**Background**

Decorating firms want to print murals on indoor walls in homes, shops and schools. Painting by hand is slow, and wallpaper shows its seams. They need a vertical wall printer: an inkjet machine that stands before the wall on its own wheels, needs no floor track, and builds the picture from upright stripes. One trained person runs it.

**Goals**

- Print colour and white on plaster, paint and tile, ready to touch as the machine moves on.
- Cover heights from 0.35 to 1.4 m as wheeled in, and up to 1.9 m after a change by hand.
- Print murals up to 5 m wide. Hold the nozzles 2 to 4 mm from the wall, though its distance from the machine may vary by 100 mm.
- Cover 20 m² an hour in a single pass, with stripes that meet within 0.2 mm.
- Carry 0.6 kg of ink.

**Constraints**

- Pass a door 2000 mm high and 800 mm wide. Stowed, take at most 560 mm along the wall and 700 mm square to it.
- Weigh at most 70 kg, and hang from one hoist hook.
- Stand a 10 degree tilt in any direction, working or being wheeled. In work, also stand a 75 N push at 1.5 m.
- Leave a finger's gap of 25 mm (ISO 13854) where the head comes down. Have an emergency stop within reach of a standing person. The head must not drop when power fails.
- Run from 230 V and draw at most 350 W.
- Work in plaster dust on level finished floors, without marking them.
- 200 machines a year, at a middle price.
- The maker is a small machine builder with sheet-metal, welding, machining and assembly shops. Castings, forgings, mouldings, extrusions, springs, finishes, circuit boards and standard drive parts can be bought nearby.

# The design

**What the wall and the doorway ask**

A print stripe is only as wide as the nozzle row, 25.4 mm, so a 5 m mural takes about 200 stripes. Twenty square metres an hour then needs a fast vertical axis and a short, exact step sideways. The third axis only follows the wall.

The door limits the machine to 2000 mm, yet the nozzles must reach 1.9 m. The tall, narrow machine must also stay upright while the head climbs. These two conflicts settle the layout.

I budget 52 kg. Adding up the pieces gives an estimate nearer 60 kg, so I use 52 kg for stability and 60 kg for strength, the worse figure each time.

**A mast that folds**

With the nozzles at 1.9 m, the carriage's top edge is at 2042 mm, so a one-piece mast cannot pass the door. A loose top section would have to be carried and aligned at every job. I hinge a 650 mm extension to the mast's top right edge. Folded, the machine is 1930 mm high; raised, 2550 mm.

Friction discs hold the extension at any angle: 2 × 0.35 × 2400 N × 10 mm = 17 N m, against about 13 N m of weight. Two taper pins align the joint and two splice bars lock it. The idler unit then comes off, the top stop moves up, and a 4770 mm belt replaces the 3210 mm one. The nozzles reach 2185 mm.

The mast is two 80 × 40 slotted aluminium profiles turned square to each other, so each is deep where the other is shallow. A post, a rung and a crossbar brace them. Rung and crossbar are only 16 mm thick, which leaves 26 mm beside the passing belt clamp and cable arm.

**Feet that pull out**

The mast stands over the right axle. With it raised and the head up, I estimate the centre of mass at x 53, 839 mm above the floor. The right wheels touch at x 135, which gives only atan(82/839) = 5.6 degrees.

The 75 N push needs a lever of 75 × 1.5 / 510 = 0.22 m. Toward the wall the wheels give 0.248 m, and I want as much along it, plus about 26 mm that is lost as the machine leans through the foot's 6 mm gap. A fixed foot would have to reach x 327. With the left heels at x -250 that makes 577 mm, over the stowed limit.

So two 10 × 20 mm bars of 6061 reach x 306 when stowed, 556 mm in all, and pull out another 46 mm, to x 352. With all the weight on one bar, 590 N × 181 mm / 667 mm³ = 160 MPa, below the alloy's 240 MPa. These bars and the left heels stand 6 mm off the floor, so the wheels keep their grip; skids under the deck's right edge, 2 mm up, meet the floor together with the stowed bars, at 2 degrees of lean. Reed switches bar the lift from rising until both bars are right out.

**Lift: belt, not screw**

A 16 mm ball screw with 16 mm lead would need 1500 rpm for 400 mm/s, and over 1.4 m between simple bearings it whirls near 800 rpm. A 15 mm HTD 5M belt has no such limit.

Carriage, head and ink weigh about 7.7 kg, or 76 N. The 0.64 N m servo through 5:1 on a 24-tooth pulley gives 0.64 × 5 / 0.0191 = 167 N before losses; I rate it at 150 N, 260 N peak. Its brake closes when power fails. A size 20 profile rail with two wiped blocks guides the carriage in the dust.

The lift motor's top is 200 mm above the floor. Add 25 mm for a finger, 2.5 mm of buffer squeeze, and 72 mm of head and screw heads below the nozzles, and they could come down to 300 mm. The low stop holds them at 330 mm, so that the finger's gap does not hang on the buffer.

**Stepping along the floor**

The travel servo drives the right axle through 10:1 and a 2:1 belt, so one motor turn moves the base 440 / 20 = 22 mm. Speeding up 60 kg at 0.5 m/s² takes 30 N, and rolling about 9 N more: 39 N × 0.07 m = 2.7 N m, against 6 N m rated.

Wheel roundness matters more than torque. Polyurethane is moulded onto cast A356 hubs, and the tread is then turned true to the bore within 0.03 mm. At 800 hubs a year a sand pattern serves, without the price of a die.

**Following the wall and fixing the ink**

A stepper with a Tr8 × 2 screw moves the head 150 mm. The thread's angle is about 5 degrees, so it holds without a brake. At 20 mm/s against 400 mm/s it follows a slope of 50 mm per metre. Ultrasonic sensors above and below the head read the wall ahead of it, and switching edges that stand 1 mm proud of the nozzle guard stop all axes at a touch.

Water-based ink would run on tile, so I choose UV ink. One lamp above and one below the nozzles cure it on both the up and the down stroke. Five 120 ml tanks feed six channels, white taking two.

**Sheet, plate and profile at 200 a year**

No press tools pay at this volume. The chassis is laser-cut 5052, bent and welded; its seats for the bearing housings are bored in line after welding, so that distortion does not reach the axles. The cabinet is 1.2 mm DC01, bent and welded. Blocks and head plates are 6061, milled or laser-cut, then drilled and tapped. Motors, rails, belts, bearings, printhead, lamps and supplies are bought.

**Leads and ink tubes**

The head's four leads climb inside the front upright to a socket at 1400 mm. One 12 mm cable hangs from there to the carriage in a loop of 90 mm radius, long enough for the raised mast. A second, smaller loop serves the reach axis. Ink tubes stay on the head, so they never flex with the lift.

**Building and servicing it**

The chassis takes the drive supply and lift motor first, then front upright and post. The wired cabinet slides in from the front. Rear upright, braces, outriggers and axles follow. Carriage and head are built on the bench and run onto the rail from above, before idler, belt, top plate and extension. A door opens on the electrics, and a jack screw on the carriage tensions the belt.

**Check against the brief**

- Print height: met, 340 to 1565 mm, which stays 10 mm off the low buffer and leaves room for a switching edge, and 2185 mm raised. But the raised mast needs a ceiling above 2550 mm, which many homes lack. The extension must be shortened: without the 285 mm not asked for, it would reach 2265 mm.
- Wall distance: met, about 125 mm usable beyond the wheels. The 2 to 4 mm gap is to be tested; a sudden step over about 3 mm at full speed may touch the edges.
- Mural 5 m wide: to be tested. There is no steering, and 1 degree of heading error uses 87 mm of reach over 5 m; how the heading is set and held has to be worked out.
- Output: about 30 m² an hour by stroke and step times, up to a tenth less where the print reaches below 380 mm; ink cover in one pass is to be tested.
- Stripe joints, adhesion and floor marking: to be tested.
- Ready to touch: not shown. Even if all of a lamp's 24 W became light, one pass at 400 mm/s would give 24 / (4 × 40) = 0.15 J/cm². The ink maker must name the cure dose, and lamp or speed be chosen by it.
- Dust: not shown. The rail blocks are wiped, but the fans and vents have no filters; these must be added, and the cooling worked out with them.
- Ink load: met. Five 120 ml tanks hold 5 × 0.12 × 1.1 = 0.66 kg; tanks of 90 ml would hold only about 0.5 kg.
- Door and stowed size: met, 1930 mm high, 556 mm along the wall, and 594 mm square to it.
- Mass: met at 52 to 60 kg, to be weighed. From its eye, rated at 340 kg, the machine hangs about 4 degrees out of plumb.
- Tilt: estimated at 16 degrees or more in work. Wheeled with the feet in, it is atan(253/839) less 2 degrees of lean, or 14.8 degrees, even with the centre of mass as high as in work; to be tested.
- Push: met by estimate. The least lever is 248 mm, toward the wall: 510 × 0.248 / 1.5 = 84 N. A hard shove of 250 N topples it. The brief asks for the push only in work, but someone may raise the extension with the feet in. Bars that slid in to the deck's edge, x 192, would leave only (510 × (0.192 − 0.053 − 0.029) − 13) / 1.5 = 29 N while it is level. So they stop at x 306 on the way in, 556 mm stowed: with the extension level, its 13 N m taken off and 29 mm lost in the lean, (510 × (0.306 − 0.053 − 0.029) − 13) / 1.5 = 67 N.
- Finger gap: met under head, lower sensor and carriage plate. With the nozzles let down to 300 mm it would be 25.3 mm with the buffer pressed, and 0.3 mm in hand would hang on the buffer's stiffness. So the low stop stands 30 mm higher: 55.3 mm stay with the buffer pressed, and 25.3 + 2.5 + 30 − 20 = 37.8 mm with it squeezed flat. Missed at the buffer, which itself closes, and for a hand, for which this is no gap. Switching edges 5 mm high under head, lower sensor and carriage plate must stop the lift at a touch. Their layout has to be worked out, so that no hand fits between them, and so have their seats beside screws, leads and buffer. From 400 mm/s the lift would run on 7.7 × 0.4² / (2 × 184) = 3.3 mm at its peak force, plus 0.4 mm for each millisecond of delay, too much for such an edge. So the home switch slows it to 50 mm/s on its way down from 380 mm, where 25.3 + 2.5 + 30 + 50 = 107.8 mm is still open for a hand. The edges will take 5 mm of each gap: 102.8 mm at 380 mm, and 32.8 mm with the buffer squeezed flat.
- Stops: met by the red emergency stop on the cabinet, at 620 mm. The latching stop on the panel, at about 1270 mm, is a red mushroom on a yellow ground, since a plain steel button would not be known as an emergency stop.
- Power failure: the brake must hold 76 N × 0.0191 m / 5 = 0.29 N m at the motor shaft. Its torque has yet to be specified; the drop is to be tested.
- Power: met. One servo at a time takes about 125 W, the 24 V circuits 98 W and the printhead with its board 14 W: 237 W before supply losses. The 350 W allow an efficiency down to 237 / 350 = 68%, which switched supplies beat.
- Price: not costed.

Other weak spots: about 230 mm stays unprinted at a left corner and 350 mm at a right one. Heels clear sills by only 6 mm and the right skids by 2 mm. The buyer has yet to say whether such strips and sills will do. Nothing stops a user from raising the extension with the feet in; the bars' stop at x 306 helps, and the tip test must show whether it is enough. If not, the extension needs a lock that only the pulled-out bars release.

The model that follows does not have the shorter extension, the dust filters or the switching edges under head, sensor and carriage plate yet. They must be in before release, the machine tip-tested with the feet in, both with the extension halfway up and while it is swung by hand, and the lift's run-on after a touch measured.

design.py (build123d, millimetres) builds the pieces and their assembly, and ends with product, the parts list, where each made piece names the folder of its shop programs. Its other words: bodies: what moves as one, the first standing still; joins: how the copies of a body hold; joints: a tree, each at 0 in the pose drawn; after: joints that move first; holds_by: the pair that keeps a setting, or hand, or load; stops: copies that meet at the end of a range; couples: gears, screws, belts and cables; followers: pushed along until they touch; rolls: how it runs on the floor; cables: drawn only; order: each copy with the way it comes from, and how far; show: about six seconds of the product at work; along: threaded on before the wire is fixed; yearly: how many are made in a year; spec: the ratings, loads, sizes and flows of such a product; drives: what moves each axis; tools: tool points with their payload; unit: two parts of one bought reducer or screw. Part 1 of 6:

FILE: design.py
"""Trackless vertical wall mural printer. x runs along the wall, y toward it, z up."""

import math
from collections import defaultdict
from contextlib import contextmanager
from functools import cache

from build123d import *


RIGHT, LEFT = (1, 0, 0), (-1, 0, 0)
BACK, FRONT = (0, 1, 0), (0, -1, 0)
UP, DOWN = (0, 0, 1), (0, 0, -1)
ABOVE = (Align.CENTER, Align.CENTER, Align.MIN)
BELOW = (Align.CENTER, Align.CENTER, Align.MAX)


def grid(across, along, centre=(0, 0)):
    """The corners of a rectangular hole pattern."""
    return [(centre[0] + i * across / 2, centre[1] + j * along / 2) for i in (-1, 1) for j in (-1, 1)]


def bolt_circle(diameter, centre=(0, 0)):
    """Four holes on a circle, at 45 degrees."""
    side = diameter * math.sin(math.radians(45))
    return grid(side, side, centre)


# Fasteners
PITCH = {3: 0.5, 4: 0.7, 5: 0.8, 6: 1, 8: 1.25, 12: 1.75}
TAP_DRILL = {3: 2.5, 4: 3.3, 5: 4.2, 6: 5, 8: 6.8, 12: 10.2}
CLEAR = {3: 3.4, 4: 4.5, 5: 5.5, 6: 6.6, 8: 9}
CAP_HEAD = {3: (5.5, 2.5), 4: (7, 3), 5: (8.5, 4), 6: (10, 5), 8: (13, 6)}  # ISO 4762: head, key
BUTTON_HEAD = {3: (5.7, 2), 4: (7.6, 2.5), 6: (10.5, 4), 8: (14, 5)}  # ISO 7380: head, key
CLINCH = {3: (4.2, 6.3, 1.5), 4: (5.4, 7.9, 2), 6: (8.7, 11, 4)}  # shank, body, height
STANDOFF = {3: 4.2, 4: 7.1}
STANDOFF_L = 10
LEAD_IN, M3_HEAD_BORE, M4_HEAD_BORE, M4_SINK = 0.5, 6.5, 8, 9.2
TOOTHED_WASHER = (4.3, 8, 0.5)  # DIN 6798 M4

# Slotted profiles: 40 series, slot 8
MODULE, PROFILE_R, PROFILE_WALL, CORE = 40, 4, 1.8, 6.8
SLOT, LIP, LIP_RETURN = 8.2, 4.5, 13
SLOT_W, SLOT_SHOULDER, SLOT_FLOOR, SLOT_DEEP = 20.4, 8.5, 10.6, 13.4
SLOT_NUT_W = 7.8
BOLT_HOLE, BOLT_HEAD_BORE, CORE_THREAD, TRUNK_HOLE = 7, 11, 24, 14
# Rung and crossbar are flat, so that the carriage passes them with 25 to spare for a finger (ISO 13854)
FLAT_T, FLAT_THREAD = 16, 12
FLAT_CORES = [(x, (MODULE - FLAT_T) / 2) for x in (-15, 15)]
END_T, END_W, END_HEEL = 6, 44, 8  # the plates at their ends

# Chassis; its deck and the cabinet have their origin on the deck's top
DECK_Z, DECK_T, DECK_R = 130, 5, 7
BASE_W, BASE_H, DECK_FRONT, DECK_BACK = 384, 98, -240, 235  # the flat between the bends reaches under the whole of each upright
PLATE_T, PLATE_W, PLATE_CORNER = 10, BASE_W - 2 * DECK_T, 9
BEARING_FRONT, BEARING_BACK = -220, 230  # outer faces of the bearing plates
RIB_Y, RIB_NOTCH, RIB_AXLE_HOLE, RIB_WINDOW, RIB_WINDOW_AT = 80, 72, 28, (90, 50, 15), (52, 10)
TOE_W, TOE_R, TOE_GAP, TOE_ROOT = 12, 2, 2, 150  # the bearing plates end in anti-tip skids under the deck's right edge
HEEL_X, HEEL_TIP, HEEL_ROOT, SILL_GAP = -250, 8, 22, 6  # and in longer ones behind the left wheels
FOOT_PLATE_W, WELD_GAP = 64, 0.5  # a bridge under the rear upright
DECK_GLANDS, DECK_EARTH = [(132, -150), (106, -150), (158, -150)], (-140, -172)
CRATE_Y, CRATE_Z = (-140, 98), 110  # screws close the threads for the shipping brackets

# Outriggers: two bars pull out to the right, each through two guides on a bearing plate's inner face; x as they lie stowed
OUTRIGGER_T, OUTRIGGER_H, OUTRIGGER_Z, OUTRIGGER_TAIL, OUTRIGGER_NOSE, OUTRIGGER_PULL = 10, 20, 21, 8, 306, 46
GUIDE_T, GUIDE_W, GUIDE_H, GUIDE_SLOPE, GUIDE_PLAY, GUIDES_X = 5, 22, 50, 17, 0.6, (78, 168)
KNOB_X, TAIL_SCREW_X = 296, GUIDES_X[0] - (GUIDE_T + CAP_HEAD[4][0]) / 2 - OUTRIGGER_PULL
KNOB_D, KNOB_T, KNOB_H, KNOB_COLLAR, KNOB_THREAD = 16, 3.5, 9.5, 8, 8  # DIN 464 M4
PLUNGER_D, PLUNGER_L, PLUNGER_BALL, PLUNGER_STROKE, PLUNGER_SLOT = 8, 16, 4.5, 1.5, (1.2, 1.5)
DETENT_X, DETENT_HOLE, DETENT_SINK, DETENT_DEEP = 179, 2.5, 4.25, 2.5
REED, REED_X, REED_Z, REED_SCREWS, REED_LEAD_Z = (16, 23, 6), 60, 44, [(-4.5, 0), (4.5, 0)], 113

# Axles and wheels
WHEEL_D, WHEEL_W, WHEEL_GAP, WHEEL_BASE = 140, 40, 30, 270
AXLE_Z, AXLE_Y = WHEEL_D / 2, (BEARING_FRONT + BEARING_BACK) / 2
AXLE_D, AXLE_END_D = 20, 16  # ground k5 for the bearings
THRUST_RING = (16.1, 28, 2)  # 8 kN of the end screw give 90 MPa on the shoulder and 22 on the hub
AXLE_BEARING = (20, 47, 14)  # 6204
HOUSING_FLANGE, HOUSING_FLANGE_T, HOUSING_D, HOUSING_L = 76, 6, 54, 20
HOUSING_PILOT, HOUSING_PILOT_L, HOUSING_BORE, HOUSING_CIRCLE = 48, 5, 40, 65
END_PLAY, SLIP, TIGHT, LIGHT_FIT = 0.2, 0.04, 0.02, 0.015
AXLE_SHOULDER = BEARING_BACK - AXLE_Y + HOUSING_L + END_PLAY
HUB_D, HUB_RIM, HUB_WEB, HUB_DRAFT, HUB_FILLET = 124, 108, (14, 22), 2, 3
HUB_BOSS, HUB_BOSS_Z, HUB_NOSE = 38, 34, 28
HUB_NOSE_L = WHEEL_GAP - HOUSING_L - END_PLAY - THRUST_RING[2]
AXLE_HALF = BEARING_BACK - AXLE_Y + WHEEL_GAP + HUB_BOSS_Z - 1
AXLE_KEY, AXLE_KEY_L, AXLE_KEY_DEEP = 6, 25, 3.5  # DIN 6885
WHEEL_KEY, WHEEL_KEY_DEEP, HUB_KEY_DEEP = 5, 3, 2.3  # DIN 6885
WHEEL_KEY_AT, AXLE_THREAD = AXLE_HALF - 22, 16
TYRE_R, END_WASHER, LOCK_WASHER = 5, (6.6, 25, 4), (6.4, 10, 0.7)

# Servo gearmotors, frame 60: pilot 50, four M5 on a 70 circle, shaft 14
SERVO, GEARBOX_L, SERVO_L, BRAKE_L = 60, 70, 90, 35
GEAR_PILOT, GEAR_CIRCLE, GEAR_SHAFT, GEAR_SHAFT_L = 50, 70, 14, 35
GEAR_KEY, GEAR_KEY_L, GEAR_KEY_DEEP, GEAR_KEY_AT = 5, 25, 3, 19
SERVO_PLUGS, SERVO_PLUG_H = (12, 40), 12
PULLEY_AT = 7  # from the gearbox's face to the pulley's hub

# Belts and pulleys, HTD 5M
BELT_PITCH, BELT_W, BELT_BACK, BELT_LAND, BELT_TOOTH = 5, 15, 1.2, 0.57, 1.9
PULLEY_L, PULLEY_HUB_L, PULLEY_FLANGE_T, PULLEY_MID = 28, 8, 1.5, 18
MOTOR_TEETH, AXLE_TEETH, TRAVEL_BELT_TEETH, LIFT_TEETH = 20, 40, 110, 24


def pitch_radius(teeth):
    return teeth * BELT_PITCH / (2 * math.pi)


def belt_centres(teeth, small, large):
    """The distance at which an endless belt fits two pulleys."""
    free = BELT_PITCH * (teeth - (small + large) / 2)
    return (free + math.sqrt(free**2 - 8 * (pitch_radius(large) - pitch_radius(small)) ** 2)) / 4


TRAVEL_CENTRES = belt_centres(TRAVEL_BELT_TEETH, MOTOR_TEETH, AXLE_TEETH)
TRAVEL_MOTOR_X = WHEEL_BASE / 2 - TRAVEL_CENTRES
TRAVEL_PULLEY_Y = RIB_Y + PULLEY_AT
PULLEY_KEY_AT = TRAVEL_PULLEY_Y + 12 - AXLE_Y
MOTOR_PLATE, MOTOR_PLATE_T, MOTOR_SLOTS, MOTOR_SHIFT = (118, 70), 6, (92, 44), 6
RIB_MOTOR_X = round(TRAVEL_MOTOR_X)

# Mast
MAST_RIGHT = 180
FRONT_X, FRONT_Y, FRONT_TOP = MAST_RIGHT - MODULE, -30, 1760
REAR_X, REAR_Y, REAR_TOP = MAST_RIGHT - MODULE / 2, 160, 1900
POST_X, POST_TOP = -135, 1310
EXTENSION_X, EXTENSION_L = MAST_RIGHT + MODULE / 2, 650
FRONT_FACE, REAR_FACE, RAIL_FACE = FRONT_Y - MODULE / 2, REAR_Y - MODULE, REAR_X - MODULE / 2
FRONT_SLOTS = (FRONT_X - MODULE / 2, FRONT_X + MODULE / 2)
RAIL_Y, STOP_Y = REAR_Y - MODULE / 2, REAR_Y + MODULE / 2
UPRIGHT_LEFT, UPRIGHT_BACK = FRONT_X - MODULE, FRONT_Y + MODULE / 2
RUNG_Z, RUNG_L = 992, REAR_FACE - UPRIGHT_BACK - 2 * END_T
CROSSBAR_Z, CROSSBAR_L = 1280, UPRIGHT_LEFT - POST_X - MODULE / 2 - 2 * END_T
FOOT_SCREWS = [*((x, FRONT_Y) for x in FRONT_SLOTS), (REAR_X, RAIL_Y), (REAR_X, STOP_Y), (POST_X, FRONT_Y)]
TRUNK_IN_Z, TRUNK_OUT_Z = 200, 1400  # the head's leads run inside the front upright

# Profile rails: rail width, height, waist, hole pitch, hole, counterbore, its depth
RAIL_20 = (20, 17.5, 14.6, 60, 6, 9.5, 8.5)
RAIL_15 = (15, 10, 12.6, 40, 3.5, 6, 4.5)
# Their blocks: top, underside, width, length, steel length, holes along, across, thread, its depth
BLOCK_20 = (30, 4.6, 44, 77.5, 50.5, 36, 32, 5, 6)
BLOCK_15 = (16, 4, 32, 58.8, 43.4, 25, 25, 3, 4)
RAIL_LAP, RAIL_JOINT, RAIL_FOOT = 30, 0.2, 230
MAST_RAIL_L, EXTENSION_RAIL_L = REAR_TOP - RAIL_LAP - RAIL_FOOT, EXTENSION_L + RAIL_LAP

# Lift drive
LIFT_STROKE = 1235
BELT_X, BELT_Y, LIFT_MOTOR_Z, IDLER_Z = 124, 56, 170, 1715
LIFT_CENTRES = IDLER_Z - LIFT_MOTOR_Z
LIFT_BELT_TEETH = LIFT_TEETH + 2 * LIFT_CENTRES // BELT_PITCH
LIFT_MOTOR_X = BELT_X - PULLEY_MID - PULLEY_AT
BRACKET_T, BRACKET_W, BRACKET_LEG = 6, 86, 80
BRACKET_SCREWS, GEAR_SEAT = grid(28, 68, (40, 0)), GEAR_PILOT + 0.2
FORK_W, FORK_NOSE, FORK_GAP, FORK_BRIDGE, FORK_Z, FORK_BOLTS = 46, 15, 30, 14, (-16, 24), (-7, 15)
FORK_X, FORK_REACH = BELT_X - PULLEY_MID + PULLEY_L / 2, BELT_Y - UPRIGHT_BACK
IDLER_BEARING, IDLER_SHOULDER = (10, 22, 6), 19  # 6900
IDLER_SHAFT_D, IDLER_SHAFT_L, IDLER_HEAD, IDLER_HEAD_T, IDLER_FLAT = 9.98, 76, 13, 2, 0.5  # it slides into its bearings
IDLER_FLAT_W, CENTRE_HOLE = 6, 3
IDLER_FLAT_AT = (FORK_W - PULLEY_L + PULLEY_HUB_L) / 2
ENCODER_D, ENCODER_L, ENCODER_TAB, ENCODER_SCREWS, ENCODER_TAB_T = 58, 38, 36, 18, 3
TETHER_SCREWS = [(-ENCODER_TAB, s * ENCODER_SCREWS / 2) for s in (-1, 1)]
GUARD_X, GUARD_Z, GUARD_H, GUARD_D, GUARD_W, GUARD_SCREWS = 178, 138, 137, 109, 34, (88, 120)
HOOD_L, HOOD_W, HOOD_H, HOOD_SLOT = 71, 88, 72, (29, 8)  # over the lift pulley, with a slot for each run of the belt

# Top of the mast
TOP_T, TOP_R, TOP_FLANGE, TOP_SCREW_Z, TOP_LEFT, TOP_TIE_W = 5, 7, 46, 34, 95, 36
EYE_BLOCK_W, EYE_BLOCK_H, EYE_BLOCK_Y, EYE_BLOCK_TOP, EYE_BLOCK_HEEL = 60, 72, (-12, 60), 38, 22
EYE_Y, EYE_THREAD, EYE_SCREW_SEAT, EYE_SCREW_BORE = 20, 24, 26, 15
EYE_POCKET, EYE_POCKET_Y, EYE_POCKET_DEEP = (52, 40, 7), 30, 36  # lightens the block from below
STOP_T, STOP_R, STOP_W, BUFFER_X = 4, 6, 36, -32
BUFFER_D, BUFFER_H, BUFFER_STUD = 20, 20, 10
LOW_STOP_T, LOW_STOP_R, LOW_STOP_H, LOW_STOP_SCREWS = 6, 8, 64, (24, 50)  # takes the carriage at full speed, 830 N
TOP_STOP_REACH, TOP_STOP_H, TOP_STOP_SCREWS = 72, 183, (40, 145)

# Hinge of the extension, about its pin
LEAF_T, LEAF_W, LEAF_L, KNUCKLE_R, LEAF_SCREWS = 8, 36, 85, 16, (30, 70)
HINGE_PIN, HINGE_PIN_L, HINGE_THREAD, HINGE_HEAD, HINGE_HEAD_T = 8, 31, 12, 13, 2.5
HINGE_SHIM_T, HINGE_SPACER_T, HINGE_WASHER = 3, 12, (8.2, 18, 1.5)
# Three nested disc springs press each friction disc with 2.4 kN: 2 x 0.35 x 2.4 kN x 10 mm = 17 N m against 12.7 N m of weight
FRICTION_DISC, DISC_SPRING, DISC_DISH, DISC_SPRINGS = (8.2, 2 * KNUCKLE_R, 1), (8.2, 16, 0.9), 0.15, 3  # the dish is 0.35 when free
REGISTER_D, REGISTER_L, REGISTER_NOSE, REGISTER_DEEP = 7, 10, 5, 12  # two taper pins in the cores align the rails at the fold
REGISTER_HOLE = 7.02
HINGE_RUNNING, HINGE_PRESSED = 8.1, 7.98
PACKING_X, PACKING_TOP = (10, 38), 20
SPLICE_L, SPLICE_SCREWS = 180, [(x, 0) for x in (-75, -25, 25, 75)]  # two bars lock the raised extension
TIP_Z, TIP_BRACKET_T, TIP_BRACKET_H, TIP_SCREWS, TIP_FLAG = 1305, 4, 64, 36, 22
TIP_X = 2 * MAST_RIGHT - BELT_X  # in line with the belt once raised
TIP_PULLEY_W, TIP_SPINDLE_D, TIP_COLLAR = 20, 10, 2
TIP_FACE = TIP_X - TIP_PULLEY_W / 2 - TIP_COLLAR
STRIP_W, STRIP_T, STRIP_L, STRIP_Z, STRIP_SCREWS = 30, 3, 400, 1545, 360
LONG_BELT_TEETH = LIFT_TEETH + 2 * (2 * REAR_TOP - TIP_Z - LIFT_MOTOR_Z) // BELT_PITCH
COIL, COIL_AT, STRAP_W, STRAP_T = (60, 162, BELT_W), (-10, 470), 8, 1.2  # the belt for the raised mast hangs behind the cabinet

# Switches and sensors
SWITCH_NOSE, SWITCH_TAIL, SWITCH_W, SWITCH_H = 20, 10, 18, 16
SWITCH_GAP, FLAG_T = 2, 2  # each switch sees a steel flag at half its assured range
HOME_Z, LIMIT_Z, FOLD_SWITCH_Z, TOP_SWITCH_Z = 425, 1150, 1285, 1660  # the limit for low rooms acts only when it is selected
SLIDER_T, SLIDER_FRONT = 2, 40
HOME_BRACKET, LIMIT_BRACKET = (60, 36), (72, 80)  # height, length on the mast's side
WALL_SENSOR = (212, 24, 298)
STALK_T, STALK_W, STALK_LIP, STALK_FOOT, STALK_SCREWS, STALK_HEAD = 3, 28, 16, 78, (88, 106), 32

# Cabinet
SHEET_T = 1.2
CABINET_W, CABINET_H, CABINET_BACK = 364, 570, -120
SLOPE_Z, SLOPE_Y, STEP_H, STEP_BACK = 508, -170, 145, -8
CABINET_INSIDE = CABINET_W - 2 * SHEET_T
FRONT_FOOT, BACK_FOOT = -184, 13
CABINET_SCREWS = [(-120, -195), (120, -195), (-80, 4), (60, 4)]
TIE_Z, TIE_L = 675, FRONT_FACE - CABINET_BACK
NOTCH_GAP = 1
DOOR_W, DOOR_H, DOOR_D, DOOR_Z, DOOR_Y, DOOR_GAP = 336, 428, 18, 385, -242, 2
PIVOT_IN, PIVOT_D, PIVOT_L, PIVOT_HOLE = 8.5, 5, 6, 5.3
PIVOT_X, PIVOT_Y = DOOR_W / 2 - PIVOT_IN, DOOR_Y + PIVOT_IN
LUG_T, LUG_Y, LUG_NOSE, LUG_GAP = 6, (-5, 9), 7, 1
LATCH_X, LATCH_Z, LATCH_W, LATCH_H, LATCH_T = -130, 20, 26, 100, 8  # the spindle, from the door's middle
LATCH_DROP, LATCH_BOSS, LATCH_SCREWS = 32, 20, (30, 66)
KEEPER_W, KEEPER_H, KEEPER_T, TONGUE_L = 24, 80, 2, 42
DOOR_EARTH = (100, 9)  # in the door's lower flange
CABINET_EARTH = (-160, 250)  # in the left side, above the inlet
CORD_ANCHOR, CORD_STUD, CORD_L, CORD_PULL = (-190, 28), (0, 9), 250, 40  # the door's restraint, from the pivot and on the door
TOP_GROMMET, USB_SOCKET, USB_CUTOUT = (-73, -142), (53, -142), (30, 16)
PANEL_SOCKET = (FRONT_SLOTS[0], -72)
GROMMET_D, SMALL_GROMMET_D = 20, 10
LIFT_PLUGS = [LIFT_MOTOR_X - GEARBOX_L - SERVO_L - BRAKE_L + at for at in SERVO_PLUGS]
STEP_GROMMETS = [(x, LIFT_MOTOR_Z - DECK_Z) for x in (*LIFT_PLUGS, 80)]
VENT_Z, VENT_X, VENTS, VENT_PITCH, VENT = 495, -5, 18, 11, (40, 5)
FAN_AT, FAN, FAN_T, FAN_SCREWS, FAN_RIM = (-125, 74), 120, 25, 105, 2
GRILLE_PITCH = 8
INLET_AT, INLET_CUTOUT, INLET_SCREWS = (-190, 200), (27.5, 47.5), 40  # IEC 60320 C14
STOP_BUTTON_AT = (-172, 490)

# Electrics, from the middle of the mounting plate
MOUNT_W, MOUNT_H, MOUNT_T, MOUNT_Z = 300, 400, 2, 390
MOUNT_Y = CABINET_BACK - STANDOFF_L - MOUNT_T
MOUNT_SCREWS = grid(280, 220, (0, 80))
SUPPLY_H, SUPPLY_STEP = 30, 17
DRIVE_SUPPLY, DRIVE_SUPPLY_AT = (215, 115, (150, 50), 4), (12, -119)  # on the deck, with its terminals just behind the door
DRIVE_SUPPLY_SCREWS = grid(*DRIVE_SUPPLY[2][::-1], DRIVE_SUPPLY_AT)
LOGIC_SUPPLY, LOGIC_SUPPLY_AT = (129, 97, (105, 77), 3), (-65, -50)
HEAD_SUPPLY, HEAD_SUPPLY_AT = (99, 82, (74, 62), 3), (-80, 46)
COMPUTER, COMPUTER_AT, COMPUTER_EARS = (100, 90, 30), (-80, 138), 112
CONTROLLER, CONTROLLER_AT = (120, 84), (68, 142)
INTERLOCK, INTERLOCK_AT = (130, 100), (68, 35)
INTERLOCK_PLUGS = {"supply": (-44, -42), "contactor": (-22, -43), "brake": (-6, -43), "fan": (10, -43), "stop": (-58, -27), "panel stop": (-58, -6), "stepper": (22, -43),
                   "controller": (0, 43), "drivers": (18, 43), "panel": (58, 28), "head": (58, 0), "mast": (58, -27), "base": (36, -43)}
BOARD_T, BOARD_EDGE, BOARD_HOLE = 1.6, 5, 3.2
DRIVE_CASE, DRIVE_EARS, DRIVES_AT = (28, 118, 70), 128, [(42, -110), (82, -110), (122, -110)]
DIN_L, DIN_AT, DIN_SCREWS, CONTACTOR_X, TERMINALS_X = 130, (-70, -165), 116, -45, -96  # EN 60715, 35 x 7.5
CONTACTOR, TERMINALS = (36, 82, 62, 3), (48, 50, 42, 8)  # width, height, depth, ways: two poles and the coil; L, L, N, N and four of PE
MOUNT_EARTH = (12, -176)

# Button panel, from the middle of its seat on the crossbar
PANEL_X, PANEL_W, PANEL_SCREWS = 10, 100, 76
PANEL_HEEL, PANEL_BROW, PANEL_CHIN, PANEL_LIP, PANEL_ROOT = (-5, 25), (-40, 44), (-103, -68), -86, -40
PANEL_TAB, PANEL_TAB_L, PANEL_TAB_SCREWS, PANEL_TAB_AT = 16, 80, 50, 10
JOG_BUTTONS, JOG_BUTTON_D, PANEL_STOP_D = grid(42, 80, (0, 6)), 16, 22
STOP_GROUND = (PANEL_STOP_D + 0.3, 50, 1)  # the yellow ring under the panel's mushroom
PANEL_GROMMET = (-36, -38)

# Carriage and head, from the carriage plate's left face at the height of the nozzles
CARRIAGE_T, NOZZLE_Z = 8, 330  # even with the low buffer squeezed flat, head and carriage leave 37 under them for a finger (ISO 13854 asks 25)
CARRIAGE_X = RAIL_FACE - BLOCK_20[0] - CARRIAGE_T
CARRIAGE_Y, CARRIAGE_Z, CARRIAGE_NOTCH = (33, 278), (-62, 142), (78, 120)
CARRIAGE_WINDOWS = [((220, 0), (76, 50)), ((66, 0), (46, 50)), ((212, 90), (64, 48))]
LIFT_BLOCKS = (0, 100)
CLAMP_W, CLAMP_D, CLAMP_H, CLAMP_PLATE_T = 28, 38, 45, 6
CLAMP_SCREWS, CLAMP_BOLT_Y, CLAMP_BOLT_PITCH = grid(20, 30), 29, 12
CLAMP_RELIEF = (16, 20)  # keeps the bolts out of the switches' range
# The belt's upper end is fixed, and a jack screw draws the lower one up: 250 N stretch the belt by 7, the long one by 10
TAKE_UP, JACK_Y, JACK_THREAD = 20, 8, 14
CLAMP_Z, TENSIONER_Z = CLAMP_H / 2, -(CLAMP_H + TAKE_UP) / 2
LIFT_FLAG_Y, LIFT_FLAG_H, LIFT_FLAG_SCREWS = (15, 40), 60, [(-8, 21), (-8, 32)]
CLAMP_Y = BELT_Y + pitch_radius(LIFT_TEETH) + BELT_BACK
REACH_STROKE, REACH_LEAD, REACH_SCREW_D, REACH_SCREW_L = 150, 2, 8, 210
REACH_RAILS, REACH_RAIL_L, REACH_RAIL_Y, REACH_BLOCK_Y = (-45, 45), 220, 165, 90
REACH_X, REACH_Z, REACH_MOTOR_Y = -36, 97, 60
STEPPER, STEPPER_L, STEPPER_SCREWS, STEPPER_PILOT, STEPPER_SEAT = 42.3, 40, 31, 22, 22.2  # NEMA 17
MOUNT_BLOCK_T, MOUNT_BLOCK_H, SUPPORT_H, MOUNT_BLOCK_SCREWS = 10, 46, 30, 16
SUPPORT_Y = REACH_MOTOR_Y + REACH_SCREW_L - MOUNT_BLOCK_T
REACH_BEARING, REACH_SHOULDER, JOURNAL_L = (5, 16, 5), 14, 6  # 625; the nut's 6 mm minor diameter passes the journal
BUMPER_D, BUMPER_H, BUMPER_X = 10, 8, 22
NUT_BLOCK_X, NUT_BLOCK_L, NUT_BLOCK_TOP, NUT_BLOCK_SCREWS = (-14, 29), 24, 13, 12
NUT_FLANGE, NUT_FLANGE_T, NUT_BARREL, NUT_L, NUT_CIRCLE, NUT_BORE = 22, 3.5, 10.2, 15, 16, 10.5
ARM_T, ARM_Z, ARM_Y, ARM_PAD, ARM_SCREWS = 4, 122, (34, 58), 32, (40, 52)
FLEX_D, FLEX_R, FLEX_Y = 12, 90, 8  # one hybrid cable for continuous flexing hangs from mast to carriage, in a loop of 7.5 diameters
FLEX_X = FRONT_X - 2 * FLEX_R - CARRIAGE_X
M23, M23_BODY, M23_NOSE, M23_FLANGE_T, M23_NECK, M23_NECK_L, M23_PLUG_L = 23, 26, 10, 3, 20, 10, 60  # its round plugs
HEAD_T, HEAD_SHEET, HEAD_H = 8, 1, 138
HEAD_X, HEAD_Y = (-174, -14), (30, 278)
HEAD_PLATE_X = -BLOCK_15[0] - HEAD_T / 2
HEAD_PLATE_Y, FACE_Y = 34, 268
HEAD_EDGE_SCREWS = [(HEAD_PLATE_X, 50), (HEAD_PLATE_X, 215), (-158, FACE_Y + HEAD_T / 2)]
FACE_SCREWS = (-50, 0, 50)
HEAD_BOARD, HEAD_BOARD_Y, HEAD_WINDOW = (90, 80), 158, (60, 84, 12)
NOZZLE_X, NOZZLE, PRINTHEAD_SCREWS, PRINTHEAD_L, FLANGE_T = -112, (36, 32), (54, 32), 30, 4
NOZZLE_GUARD, NOZZLE_GUARD_T, NOZZLE_GUARD_SCREWS = (92, 50), 4, 78
DAMPER_PITCH, DAMPER_L, CHANNELS, NOZZLE_ROW = 7, 30, 6, 25.4
LAMPS_Z, LAMP, LAMP_WINDOW, LAMP_SCREWS = (-47, 47), (50, 30, 56), (40, 14), 60
LASER_X, LASER_D, LASER_L = -48, 12, 40
SENSOR_X, SENSOR_Z, SENSOR_D, SENSOR_L = -96, 128, 18, 54  # in the guard's lane, 58 ahead of the box: at full speed the head backs off 3 in that way
SENSOR_Y = 250  # 30 behind the nozzles, so that the wall stays outside the sensors' blind 20 mm
SENSOR_SEAT_Y, SENSOR_BRACKET_W, SENSOR_BRACKET_T = 240, 32, 2
SENSOR_SCREWS = [(SENSOR_X + x, FACE_Y + HEAD_T / 2) for x in (-10, 10)]
EDGE, EDGES_Z = (156, 8, 5), (-64, 64)  # switching edges stand 1 proud of the guard, and stop all axes at a touch
HEAD_FAN, HEAD_FAN_T, HEAD_FAN_SCREWS, HEAD_FAN_Y = 60, 15, 50, 228  # draws 20 m3/h past board and lamps: 48 W warm it by 7 K
HEAD_VENTS, HEAD_VENTS_Y = 13, 115
BARREL_PLAY, DOWEL_HOLE, NOZZLE_ROOM = 0.5, 2.98, (NOZZLE[0] + 2, NOZZLE[1] + 2, 4)
FACE_WINDOWS = [((NOZZLE_X, z), (w + 1, h + 1, 3.5)) for z, (w, h) in ((0, NOZZLE), *((z, LAMP_WINDOW) for z in LAMPS_Z))]
COVER_FLANGE, COVER_SCREWS = 16, [(-165, 70), (-165, 230)]
TANK, TANK_X, TANKS_Y, TANK_SCREW_Z = (45, 30, 110), -133, (62, 94, 126, 158, 190), 40
HOLDER_W, HOLDER_H, HOLDER_LIP, HOLDER_Y, HOLDER_SCREWS = 49, 50, 36, (34, 224), (41, 216)
HEAD_GROMMET = (-80, 150)
NOZZLE_CAP, NOZZLE_CAP_AT, CAP_MAGNETS, CAP_RECESS, MAGNET_HOLE = (62, 44, 8), (-76, 20), 50, 2.5, 6.1
CAP_PINS, CAP_PIN_OUT = grid(CAP_MAGNETS, 26), 3  # two pins; the guard takes them either way up
CAP_SEAL, CAP_SEAL_W = (34, 30, 4), 2.5  # it closes on the nozzle plate, squeezed by a quarter
NOZZLE_OUT = HEAD_T + NOZZLE_GUARD_T - 0.5
TANK_NECK, TANK_NECK_L, TANK_OUTLET = 20, 10, 10
BARB, BARB_BORE, BARB_L, WHITE_OUTLETS = 2.4, 1.4, 6, [(-2.5, 0), (2.5, 0)]  # for ink tube 3 x 2
STIRRER_D, STIRRER_L = 20, 26

# Where the bought units seat and take their leads
ENCODER_GLAND, ENCODER_GLAND_AT, ENCODER_GRUB = 42, 28, 10
WALL_SENSOR_TAIL, BUTTON_DEEP, STOP_BUTTON_DEEP, USB_DEEP = 20, 22, 47, 24
INLET_T, INLET_DEEP, SOCKET_L, ROUND_PLUG_L = 3, 24, 9, 44
TERMINAL_PITCH, DRIVE_PLUG_PITCH, PLUG_H, DIN_TERMINAL_Z, DIN_ENTRY_Z = 9.5, 38, 8, 34, 22
EAR_T, TONGUE_T, ELBOW_L = 2, 2.5, 26
TAG_T, TAG_END = 0.8, (18, 0, 2.6)
CLIP_Z, TOP_CLIPS_Z, CLIP_REACH, CLIP_R, CLIP_T = 1370, (1708, 1742), 22, 4, 2.5
SMALL_HUB, LARGE_HUB = 27, 36  # of the pulleys


def facing(way, *points, x=None):
    """Places at the points, with their z along way."""
    return [Plane(Vector(p), x_dir=x or (BACK if way[0] else RIGHT), z_dir=way).location for p in points]


def board_holes(size, centre=(0, 0)):
    return grid(size[0] - 2 * BOARD_EDGE, size[1] - 2 * BOARD_EDGE, centre)


def rail_holes(rail, length):
    count = int((length - 14) // rail[3]) + 1
    return [(k - (count - 1) / 2) * rail[3] for k in range(count)]


def between(x0, x1, y0, y1):
    """The corners of a rectangle, for a sketch."""
    return (x0, y0), (x1, y0), (x1, y1), (x0, y1)


def tapped(d, depth):
    """Blind threads at the current places, with the tap drill three pitches deeper."""
    Hole(d / 2, depth)
    Hole(TAP_DRILL[d] / 2, depth + 3 * PITCH[d])


def folded(points, t, r=None):
    """The section of a sheet that is folded along points; the metal lies to their left."""
    r = r or t
    path = [Vector(p) for p in points]
    ways = [(b - a).normalized() for a, b in zip(path, path[1:])]
    lefts = [Vector(-w.Y, w.X) for w in ways]
    mitres = [lefts[0], *((a + b) / (1 + a.dot(b)) for a, b in zip(lefts, lefts[1:])), lefts[-1]]
    other = [p + m * t for p, m in zip(path, mitres)]
    with BuildSketch() as section:
        Polygon(*path, *other[::-1], align=None)
        for k in range(1, len(path) - 1):
            radii = (r + t, r) if ways[k - 1].cross(ways[k]).Z > 0 else (r, r + t)
            for corner, radius in zip((path[k], other[k]), radii):
                fillet(section.vertices().sort_by_distance(corner)[0], radius)
    return section.sketch


PANEL_SLOPE = (Vector(0, *PANEL_BROW) - Vector(0, *PANEL_CHIN)).normalized()
PANEL_FACE = Plane((Vector(0, *PANEL_BROW) + Vector(0, *PANEL_CHIN)) / 2, x_dir=RIGHT, z_dir=Vector(RIGHT).cross(PANEL_SLOPE))
MOUNT_NUTS = [
    *((COMPUTER_AT[0] + s * COMPUTER_EARS / 2, COMPUTER_AT[1]) for s in (-1, 1)),
    *((x, y + s * DRIVE_EARS / 2) for x, y in DRIVES_AT for s in (-1, 1)),
]
DIN_NUTS = [(DIN_AT[0] + s * DIN_SCREWS / 2, DIN_AT[1]) for s in (-1, 1)]
MOUNT_STANDOFFS = board_holes(CONTROLLER, CONTROLLER_AT) + board_holes(INTERLOCK, INTERLOCK_AT)
SUPPLY_SCREWS = grid(*LOGIC_SUPPLY[2], LOGIC_SUPPLY_AT) + grid(*HEAD_SUPPLY[2], HEAD_SUPPLY_AT)
DECK_NUTS, FOOT_THREADS = ([(LIFT_MOTOR_X + x, BELT_Y + y) for x, y in BRACKET_SCREWS[k::2]] for k in (0, 1))
STALK_Y = WALL_SENSOR[1] + STALK_T + STALK_W / 2
CRATE_SCREWS = [place for way in (RIGHT, LEFT) for place in facing(way, *((way[0] * BASE_W / 2, y, CRATE_Z - DECK_Z) for y in CRATE_Y))]
DETENTS = [place for way in (UP, DOWN) for place in facing(way, *((DETENT_X - pull, 0, way[2] * OUTRIGGER_T / 2) for pull in (0, OUTRIGGER_PULL)))]
(REED_MAGNET,) = facing(BACK, (REED_X - OUTRIGGER_PULL, OUTRIGGER_H / 2, 0))
TOP_STOP_Z = NOZZLE_Z + CARRIAGE_Z[1] + LIFT_STROKE + BUFFER_H
LIFT_BLOCK_SCREWS = [p for z in LIFT_BLOCKS for p in grid(BLOCK_20[6], BLOCK_20[5], (RAIL_Y, z))]
REACH_BLOCK_SCREWS = [p for z in REACH_RAILS for p in grid(BLOCK_15[5], BLOCK_15[6], (REACH_BLOCK_Y, z))]
REACH_RAIL_SCREWS = [(REACH_RAIL_Y + y, z) for z in REACH_RAILS for y in rail_holes(RAIL_15, REACH_RAIL_L)]
REACH_END_SCREWS = [(y + MOUNT_BLOCK_T / 2, REACH_Z + s * MOUNT_BLOCK_SCREWS / 2) for y in (REACH_MOTOR_Y, SUPPORT_Y) for s in (-1, 1)]
REACH_SWITCHES = [(REACH_BLOCK_Y + y, REACH_Z + NUT_BLOCK_TOP + FLAG_T + SWITCH_GAP + SWITCH_NOSE) for y in (0, REACH_STROKE)]
NUT_BLOCK_BOLTS = [(HEAD_PLATE_X, REACH_BLOCK_Y + s * NUT_BLOCK_SCREWS / 2) for s in (-1, 1)]
LAMP_BOLTS = [(NOZZLE_X + s * LAMP_SCREWS / 2, z) for z in LAMPS_Z for s in (-1, 1)]
CLAMP_BOLTS = [(CLAMP_Y + CLAMP_BOLT_Y, z + s * CLAMP_BOLT_PITCH / 2) for z in (CLAMP_Z, TENSIONER_Z) for s in (-1, 1)]
CHANNELS_X = [(k - (CHANNELS - 1) / 2) * DAMPER_PITCH for k in range(CHANNELS)]


def panel_tab_screws(x):
    return [PANEL_FACE.from_local_coords((x, s * PANEL_TAB_SCREWS / 2, -PANEL_TAB_AT)) for s in (-1, 1)]


# ---------------------------------------------------------------- chassis and running gear


def make_deck():
    with BuildPart() as deck:
        with BuildSketch(Plane.XZ.offset(-DECK_BACK)):
            add(folded([(BASE_W / 2, -BASE_H), (BASE_W / 2, 0), (-BASE_W / 2, 0), (-BASE_W / 2, -BASE_H)], DECK_T, DECK_R))
        extrude(amount=DECK_BACK - DECK_FRONT)
        with Locations(*FOOT_SCREWS):
            Hole(CLEAR[8] / 2)
        with Locations(*CABINET_SCREWS):
            Hole(8 / 2)
        with Locations(*DECK_NUTS):
            Hole(CLINCH[6][0] / 2)
        with Locations(*FOOT_THREADS):
            Hole(CLEAR[6] / 2)
        with Locations(DECK_EARTH):
            Hole(CLINCH[4][0] / 2)
        with Locations(*DRIVE_SUPPLY_SCREWS):
            Hole(CLEAR[4] / 2)
        with Locations(*DECK_GLANDS):
            Hole(12 / 2)  # M12 x 1.5
        with Locations(*facing(RIGHT, *((BASE_W / 2, STALK_Y, z - DECK_Z) for z in STALK_SCREWS))):
            Hole(4 / 2, DECK_T + 1)
        with Locations(*CRATE_SCREWS):
            Hole(6 / 2, DECK_T + 1)
    return deck.part


def cross_plate_outline():
    with BuildSketch() as outline:
        Polygon(*between(-PLATE_W / 2, PLATE_W / 2, DECK_Z - BASE_H - AXLE_Z, DECK_Z - DECK_T - AXLE_Z), align=None)
        chamfer(outline.vertices().group_by(Axis.Y)[-1], PLATE_CORNER)
    return outline.sketch


def make_bearing_plate():
    low, sole, heel, tip = DECK_Z - BASE_H - AXLE_Z, TOE_GAP - AXLE_Z, SILL_GAP - AXLE_Z, BASE_W / 2
    with BuildPart() as plate:
        with BuildSketch() as outline:
            add(cross_plate_outline())
            Polygon((TOE_ROOT, low), (tip - TOE_W, sole), (tip, sole), (tip, sole + TOE_W), (PLATE_W / 2, low), align=None)
            fillet(outline.vertices().group_by(Axis.Y)[0], TOE_R)
            Polygon((-TOE_ROOT, low), (-PLATE_W / 2, low), (HEEL_X, heel + HEEL_TIP), (HEEL_X, heel), (-PLATE_W / 2, low - HEEL_ROOT), align=None)
            fillet(outline.vertices().group_by(Axis.X)[0], TOE_R)
        extrude(amount=-PLATE_T)
        for x in (-WHEEL_BASE / 2, WHEEL_BASE / 2):
            with Locations((x, 0)):
                Hole(HOUSING_PILOT / 2)
            with Locations(*bolt_circle(HOUSING_CIRCLE, (x, 0))):
                Hole(5 / 2)
        with Locations((DETENT_X, OUTRIGGER_Z - AXLE_Z)):
            Hole(PLUNGER_D / 2)
        with Locations((REED_X, REED_Z - AXLE_Z)), Locations(*REED_SCREWS):
            Hole(3 / 2)
    return plate.part


def make_outrigger_guide():
    """Its edge toward -x is welded to the bearing plate."""
    low = SILL_GAP - OUTRIGGER_Z
    with BuildPart() as guide:
        with BuildSketch() as outline:
            Polygon(*between(-GUIDE_W / 2, GUIDE_W / 2, low, low + GUIDE_H), align=None)
            chamfer(outline.vertices().group_by(Axis.Y)[-1].sort_by(Axis.X)[-1], GUIDE_SLOPE)
            fillet(outline.vertices().group_by(Axis.Y)[0], TOE_R)
            RectangleRounded(OUTRIGGER_T + GUIDE_PLAY, OUTRIGGER_H + GUIDE_PLAY, GUIDE_PLAY / 2, mode=Mode.SUBTRACT)
        extrude(amount=GUIDE_T / 2, both=True)
    return guide.part


def make_outrigger():
    """Its foot stops it going in, and a screw in its tail coming out. Under load it cocks in its guides and cannot slide."""
    half, nose, ankle, sole = OUTRIGGER_H / 2, OUTRIGGER_NOSE, GUIDES_X[1] + GUIDE_T / 2, SILL_GAP - OUTRIGGER_Z
    with BuildPart() as bar:
        with BuildSketch() as outline:
            Polygon((OUTRIGGER_TAIL, -half), (ankle, -half), (ankle, sole), (nose, sole), (nose, half), (OUTRIGGER_TAIL, half), align=None)
            fillet(outline.vertices().group_by(Axis.X)[0] + outline.vertices().group_by(Axis.X)[-1], TOE_R)
        extrude(amount=OUTRIGGER_T / 2, both=True)
        with Locations((KNOB_X, 0), (TAIL_SCREW_X, 0)):
            Hole(4 / 2)
        with Locations(*DETENTS):  # on both faces, so that one bar serves front and back
            CounterSinkHole(DETENT_HOLE / 2, DETENT_SINK / 2, DETENT_DEEP, counter_sink_angle=90)
        with Locations(REED_MAGNET):
            Hole(MAGNET_HOLE / 2, 3)
    return bar.part


def make_chassis_rib():
    with BuildPart() as rib:
        with BuildSketch():
            add(cross_plate_outline())
            with Locations((RIB_MOTOR_X, -SERVO / 2)):
                RectangleRounded(RIB_NOTCH, 2 * SERVO + 4, 5, mode=Mode.SUBTRACT)
            with Locations(RIB_WINDOW_AT):
                RectangleRounded(*RIB_WINDOW, mode=Mode.SUBTRACT)
        extrude(amount=-PLATE_T)
        with GridLocations(WHEEL_BASE, 1, 2, 1):
            Hole(RIB_AXLE_HOLE / 2)
        with Locations(*grid(*MOTOR_SLOTS, (RIB_MOTOR_X, 0))):
            Hole(6 / 2)
        with Locations((REED_X, REED_LEAD_Z - AXLE_Z)):
            Hole(CLEAR[6] / 2)  # for the back reed switch's lead
    return rib.part


def make_foot_plate():
    """It leads the rear upright's moments into the rib and the back bearing plate."""
    with BuildPart() as plate:
        with BuildSketch():
            Polygon(*between(MAST_RIGHT - FOOT_PLATE_W, MAST_RIGHT, RIB_Y + WELD_GAP, BEARING_BACK - PLATE_T - WELD_GAP), align=None)
        extrude(amount=-PLATE_T)
        with Locations(*FOOT_SCREWS[2:4]):
            Hole(10 / 2)
        with Locations(*FOOT_THREADS):
            Hole(6 / 2)
    return plate.part


def make_motor_plate():
    with BuildPart() as plate:
        with BuildSketch():
            RectangleRounded(*MOTOR_PLATE, 5)
            with Locations(*grid(*MOTOR_SLOTS)):
                SlotCenterToCenter(MOTOR_SHIFT, CLEAR[6], mode=Mode.SUBTRACT)
        extrude(amount=MOTOR_PLATE_T)
        Hole(GEAR_PILOT / 2 + 0.15)
        with Locations(*bolt_circle(GEAR_CIRCLE)):
            Hole(CLEAR[5] / 2)
    return plate.part


def make_bearing_housing():
    _, outside, width = AXLE_BEARING
    with BuildPart() as housing:
        Cylinder(HOUSING_FLANGE / 2, HOUSING_FLANGE_T, align=ABOVE)
        Cylinder(HOUSING_D / 2, HOUSING_L, align=ABOVE)
        Cylinder((HOUSING_PILOT - SLIP) / 2, HOUSING_PILOT_L, align=BELOW)
        chamfer(housing.edges().group_by(Axis.Z)[0], LEAD_IN)
        with Locations((0, 0, HOUSING_L)):
            CounterBoreHole(HOUSING_BORE / 2, (outside - TIGHT) / 2, width)
        chamfer(housing.edges().group_by(Axis.Z)[-1], LEAD_IN)
        with Locations(*bolt_circle(HOUSING_CIRCLE)):
            Hole(CLEAR[5] / 2)
    return housing.part


def axle(keyways):
    with BuildPart() as shaft:
        Cylinder(AXLE_END_D / 2 - SLIP / 2, 2 * AXLE_HALF)
        chamfer(shaft.edges().filter_by(GeomType.CIRCLE), LEAD_IN)
        Cylinder(AXLE_D / 2, 2 * AXLE_SHOULDER)
        chamfer(shaft.edges().filter_by(GeomType.CIRCLE).group_by(SortBy.RADIUS)[-1], 0.3)
        with Locations(*facing(UP, (0, 0, AXLE_HALF)), *facing(DOWN, (0, 0, -AXLE_HALF))):
            tapped(6, AXLE_THREAD)
        for key, d, deep, at in keyways:
            with BuildSketch(Plane((0, d / 2 - deep, at), x_dir=UP, z_dir=BACK)):
                SlotOverall(AXLE_KEY_L, key)
            extrude(amount=key, mode=Mode.SUBTRACT)
    return shaft.part


WHEEL_KEYWAYS = [(WHEEL_KEY, AXLE_END_D, WHEEL_KEY_DEEP, s * WHEEL_KEY_AT) for s in (-1, 1)]
DRIVE_KEYWAYS = [*WHEEL_KEYWAYS, (AXLE_KEY, AXLE_D, AXLE_KEY_DEEP, PULLEY_KEY_AT)]


def make_drive_axle():
    return axle(DRIVE_KEYWAYS)


def make_free_axle():
    return axle(WHEEL_KEYWAYS)


def hub_recesses(stock=0):
    """Half sections of the cast hollows on both sides of the hub's web."""
    with BuildSketch() as hollows:
        for floor, mouth in zip(HUB_WEB, (0, WHEEL_W)):
            more = 1 + stock / abs(mouth - floor)
            inner, outer, lean = HUB_BOSS / 2 + HUB_DRAFT, HUB_RIM / 2 - HUB_DRAFT, HUB_DRAFT * more
            rim = floor + (mouth - floor) * more
            Polygon((inner, floor), (outer, floor), (outer + lean, rim), (inner - lean, rim), align=None)
        fillet([v for v in hollows.vertices() if round(v.Y) in HUB_WEB], HUB_FILLET)
    return hollows.sketch


def make_wheel_hub():
    with BuildPart() as hub:
        with BuildSketch(Plane.XZ):
            Polygon(*between(0, HUB_D / 2, 0, WHEEL_W), align=None)
            Polygon(*between(0, HUB_NOSE / 2, -HUB_NOSE_L, 0), align=None)
            Polygon(*between(0, HUB_BOSS, HUB_BOSS_Z, WHEEL_W), align=None, mode=Mode.SUBTRACT)
            add(hub_recesses(), mode=Mode.SUBTRACT)
        revolve(axis=Axis.Z)
        Hole(AXLE_END_D / 2)
        chamfer(hub.faces().sort_by(Axis.Z)[0].inner_wires().edges(), 0.3)
        with BuildSketch():
            Polygon(*between(0, AXLE_END_D / 2 + HUB_KEY_DEEP, -WHEEL_KEY / 2, WHEEL_KEY / 2), align=None)
        extrude(amount=WHEEL_W, both=True, mode=Mode.SUBTRACT)
    return hub.part


def make_tyre():
    """Bonded to the blasted and primed hub; the tread is then trued to the bore within 0.03."""
    with BuildPart() as tyre:
        Cylinder(WHEEL_D / 2, WHEEL_W, align=ABOVE)
        fillet(tyre.edges().filter_by(GeomType.CIRCLE), TYRE_R)
        Hole(HUB_D / 2)
    return tyre.part

def make_sensor_stalk():
    reach, half = WALL_SENSOR[0] - BASE_W / 2, STALK_HEAD / 2
    with BuildPart() as stalk:
        with BuildSketch(Plane.XY.offset(half)):
            add(folded([(0, STALK_W), (0, 0), (STALK_LIP, 0)], STALK_T))
        extrude(amount=STALK_FOOT - WALL_SENSOR[2] - half)
        with BuildSketch(Plane.XZ) as ear:
            Polygon(*between(STALK_LIP, reach + half, -half, half), align=None)
            fillet(ear.vertices().group_by(Axis.X)[-1], 8)
        extrude(amount=-STALK_T)
        with Locations(*facing(FRONT, (reach, 0, 0))):
            Hole((SENSOR_D + BARREL_PLAY) / 2)
        with Locations(*facing(RIGHT, *((0, STALK_Y - WALL_SENSOR[1], z - WALL_SENSOR[2]) for z in STALK_SCREWS))):
            Hole(CLEAR[4] / 2)
    return stalk.part


# ---------------------------------------------------------------- mast


def profile_cores(cells):
    return [((k - (cells - 1) / 2) * MODULE, 0) for k in range(cells)]


def slot_outline():
    """The corners of a T-slot in the upper face of a cell."""
    face = MODULE / 2
    half = [(SLOT / 2, face), (SLOT / 2, face - LIP), (LIP_RETURN / 2, face - LIP), (LIP_RETURN / 2, face - PROFILE_WALL),
            (SLOT_W / 2, face - PROFILE_WALL), (SLOT_W / 2, face - SLOT_SHOULDER), (SLOT_FLOOR / 2, face - SLOT_DEEP)]
    return [*half[::-1], *((-x, y) for x, y in half)]


@cache
def profile_section(cells):
    """40 x 40 (one cell) or 80 x 40 (two), with a T-slot in each free side of a cell."""
    face = MODULE / 2
    corner = face - SLOT_W / 2 - 2 * PROFILE_WALL
    with BuildSketch() as section:
        RectangleRounded(cells * MODULE, MODULE, PROFILE_R)
        for centre in profile_cores(cells):
            with Locations(centre):
                Circle(CORE / 2, mode=Mode.SUBTRACT)
                for turn in [0, 180] + [90] * (centre[0] <= 0) + [-90] * (centre[0] >= 0):
                    Polygon(*slot_outline(), align=None, rotation=turn, mode=Mode.SUBTRACT)
        with GridLocations(cells * MODULE - 2 * PROFILE_WALL - corner, MODULE - 2 * PROFILE_WALL - corner, 2, 2):
            RectangleRounded(corner, corner, PROFILE_R - PROFILE_WALL, mode=Mode.SUBTRACT)
        if cells == 2:
            neck = face - SLOT_W / 2 - PROFILE_WALL
            quarter = [(SLOT_DEEP, SLOT_FLOOR / 2), (neck, SLOT_FLOOR / 2 + SLOT_DEEP - neck), (neck, face - PROFILE_WALL)]
            side = [(x, -y) for x, y in quarter[::-1]] + quarter
            Polygon(*side, *((-x, -y) for x, y in side), align=None, mode=Mode.SUBTRACT)
    return section.sketch


def flat_section():
    """40 x 16 with one slot, where the upper face of a cell lies."""
    with BuildSketch() as section:
        with Locations((0, (MODULE - FLAT_T) / 2)):
            RectangleRounded(MODULE, FLAT_T, PROFILE_R)
        Polygon(*slot_outline(), align=None, mode=Mode.SUBTRACT)
        with Locations(*FLAT_CORES):
            Circle(TAP_DRILL[4] / 2, mode=Mode.SUBTRACT)
    return section.sketch


def profile(cells, length, threaded=(), bolts=()):
    """A cut length along z, its cores tapped M8 at the ends named, with holes for bolts across it; each is given by the way and the face of its head."""
    with BuildPart() as bar:
        extrude(profile_section(cells), amount=length)
        for z in threaded:
            with Locations(*((x, y, z) for x, y in profile_cores(cells))):
                Hole(8 / 2, CORE_THREAD)
        for way, point in bolts:
            with Locations(*facing(way, point)):
                CounterBoreHole(BOLT_HOLE / 2, BOLT_HEAD_BORE / 2, LIP)
    return bar.part


def flat_profile(length):
    with BuildPart() as bar:
        extrude(flat_section(), amount=length)
        with Locations(*((x, y, z) for x, y in FLAT_CORES for z in (0, length))):
            Hole(4 / 2, FLAT_THREAD)
    return bar.part


FRONT_BOLTS = [*((BACK, (x, MODULE / 2, TIE_Z - DECK_Z)) for x, _ in profile_cores(2)), (RIGHT, (MODULE, 0, CROSSBAR_Z - DECK_Z)),
               *((FRONT, (x - FRONT_X, -MODULE / 2, z - DECK_Z)) for x, z in ((REAR_X, RUNG_Z), *((FORK_X, IDLER_Z + at) for at in FORK_BOLTS)))]
REAR_BOLTS = [(RIGHT, (MODULE, 0, RUNG_Z - DECK_Z))]
POST_BOLTS = [(BACK, (0, MODULE / 2, TIE_Z - DECK_Z)), (LEFT, (-MODULE / 2, 0, CROSSBAR_Z - DECK_Z))]


def make_front_upright():
    with BuildPart() as upright:
        add(profile(2, FRONT_TOP - DECK_Z, (0, FRONT_TOP - DECK_Z), FRONT_BOLTS))
        with Locations(*facing(FRONT, (0, -MODULE / 2, TRUNK_IN_Z - DECK_Z)), *facing(BACK, (0, MODULE / 2, TRUNK_OUT_Z - DECK_Z))):
            Hole(TRUNK_HOLE / 2, LIP)
    return upright.part


def make_rear_upright():
    with BuildPart() as upright:
        add(profile(2, REAR_TOP - DECK_Z, [0], REAR_BOLTS))
        with Locations(*((x, y, REAR_TOP - DECK_Z) for x, y in profile_cores(2))):
            Hole(REGISTER_HOLE / 2, REGISTER_DEEP)
    return upright.part


def make_mast_extension():
    with BuildPart() as extension:
        add(profile(2, EXTENSION_L))
        with Locations(*((x, y, EXTENSION_L) for x, y in profile_cores(2))):
            Hole(REGISTER_HOLE / 2, REGISTER_DEEP)
    return extension.part


def make_post():
    return profile(1, POST_TOP - DECK_Z, [0], POST_BOLTS)


def make_rung():
    return flat_profile(RUNG_L)


def make_crossbar():
    return flat_profile(CROSSBAR_L)


def make_end_plate():
    with BuildPart() as plate:
        with BuildSketch() as outline:
            Polygon(*between(-END_W / 2, END_W / 2, -END_HEEL, MODULE / 2), align=None)
            fillet(outline.vertices(), PROFILE_R)
        extrude(amount=-END_T)
        Hole(6 / 2)
        with Locations(*FLAT_CORES):
            CounterSinkHole(CLEAR[4] / 2, M4_SINK / 2, counter_sink_angle=90)
    return plate.part


def make_wide_tie():
    return profile(2, TIE_L)


def make_narrow_tie():
    return profile(1, TIE_L)


def make_lift_motor_bracket():
    with BuildPart() as bracket:
        with BuildSketch(Plane.XZ):
            Rectangle(BRACKET_LEG, BRACKET_T, align=Align.MIN)
            Rectangle(BRACKET_T, BRACKET_LEG, align=Align.MIN)
        extrude(amount=BRACKET_W / 2, both=True)
        with Locations(*BRACKET_SCREWS):
            Hole(CLEAR[6] / 2)
        with BuildSketch(*facing(RIGHT, (0, 0, LIFT_MOTOR_Z - DECK_Z))):
            Circle(GEAR_SEAT / 2)
            with Locations(*bolt_circle(GEAR_CIRCLE)):
                Circle(CLEAR[5] / 2)
        extrude(amount=BRACKET_T, mode=Mode.SUBTRACT)
    return bracket.part


def make_belt_guard():
    """It is open at the top, so that the belt's blocks pass 39 from its edge."""
    with BuildPart() as guard:
        with BuildSketch():
            add(folded([(0, -GUARD_D), (0, 0), (-GUARD_W, 0)], SHEET_T))
        extrude(amount=GUARD_H)
        fillet(guard.edges().filter_by(Axis.X).group_by(Axis.Y)[0].sort_by(Axis.Z)[-1], 8)
        with Locations(*facing(FRONT, *((REAR_X - GUARD_X, 0, z) for z in GUARD_SCREWS))):
            Hole(CLEAR[6] / 2)
    return guard.part


def make_pulley_hood():
    """With the motor's bracket and the guard's wall it shuts in both nips of the lift pulley."""
    with BuildPart() as hood:
        with BuildSketch(Plane.YZ):
            add(folded([(HOOD_W / 2, 0), (HOOD_W / 2, HOOD_H), (-HOOD_W / 2, HOOD_H), (-HOOD_W / 2, 0)], SHEET_T))
        extrude(amount=-HOOD_L)
        with BuildSketch(Plane.XY.offset(HOOD_H)):
            with Locations((-HOOD_L, 0)):
                with GridLocations(1, round(2 * (pitch_radius(LIFT_TEETH) - BELT_LAND)), 1, 2):
                    RectangleRounded(2 * HOOD_SLOT[0], HOOD_SLOT[1], 2)
        extrude(amount=-SHEET_T, mode=Mode.SUBTRACT)
    return hood.part


def make_top_plate():
    """It ties the uprights together beside the carriage's way, and so stays on when the mast is raised."""
    reach, left = REAR_FACE - FRONT_Y, (MODULE - TOP_TIE_W) / 2
    with BuildPart() as plate:
        with BuildSketch(Plane.YZ.offset(left)):
            add(folded([(-MODULE / 2, 0), (reach, 0), (reach, TOP_FLANGE)], TOP_T, TOP_R))
        extrude(amount=TOP_TIE_W)
        with BuildSketch() as wing:
            Polygon(*between(TOP_LEFT - FRONT_X, left, -MODULE / 2, MODULE / 2), align=None)
            fillet(wing.vertices().group_by(Axis.X)[0], PROFILE_R)
        extrude(amount=TOP_T)
        with Locations(*profile_cores(2)):
            Hole(CLEAR[8] / 2)
        with Locations(*facing(FRONT, (REAR_X - FRONT_X, reach, TOP_SCREW_Z))):
            Hole(CLEAR[6] / 2)
    return plate.part


def make_lifting_block():
    front, back = EYE_BLOCK_Y
    with BuildPart() as block:
        with BuildSketch(Plane.YZ):
            Polygon((front, 0), (back, 0), (back, EYE_BLOCK_HEEL), (EYE_BLOCK_TOP, EYE_BLOCK_H), (front, EYE_BLOCK_H), align=None)
        extrude(amount=EYE_BLOCK_W / 2, both=True)
        with Locations(*((x, y, EYE_BLOCK_H) for x, y in profile_cores(2))):
            CounterBoreHole(CLEAR[8] / 2, EYE_SCREW_BORE / 2, EYE_BLOCK_H - EYE_SCREW_SEAT)
        with Locations((0, EYE_Y, EYE_BLOCK_H)):
            tapped(12, EYE_THREAD)
        with BuildSketch():
            with Locations((0, EYE_POCKET_Y)):
                RectangleRounded(*EYE_POCKET)
        extrude(amount=EYE_POCKET_DEEP, mode=Mode.SUBTRACT)
    return block.part


def make_idler_fork():
    _, outside, width = IDLER_BEARING
    with BuildPart() as fork:
        with BuildSketch(Plane.XY.offset(FORK_Z[0])):
            Polygon(*between(-FORK_W / 2, FORK_W / 2, -FORK_REACH, FORK_NOSE), align=None)
            RectangleRounded(FORK_GAP, 2 * (FORK_REACH - FORK_BRIDGE), 9, mode=Mode.SUBTRACT)
        extrude(amount=FORK_Z[1] - FORK_Z[0])
        with Locations(*facing(RIGHT, (FORK_W / 2, 0, 0)), *facing(LEFT, (-FORK_W / 2, 0, 0))):  # each bearing stops on a shoulder of its own
            CounterBoreHole(IDLER_SHOULDER / 2, (outside - LIGHT_FIT) / 2, width)
        chamfer([edge for k in (0, -1) for edge in fork.faces().sort_by(Axis.X)[k].inner_wires().edges()], LEAD_IN)
        with Locations(*facing(FRONT, *((0, -FORK_REACH, z) for z in FORK_BOLTS))):
            Hole(6 / 2)
        with Locations(*facing(RIGHT, *((FORK_W / 2, y, z) for y, z in TETHER_SCREWS))):
            Hole(3 / 2, FORK_W / 2)
    return fork.part
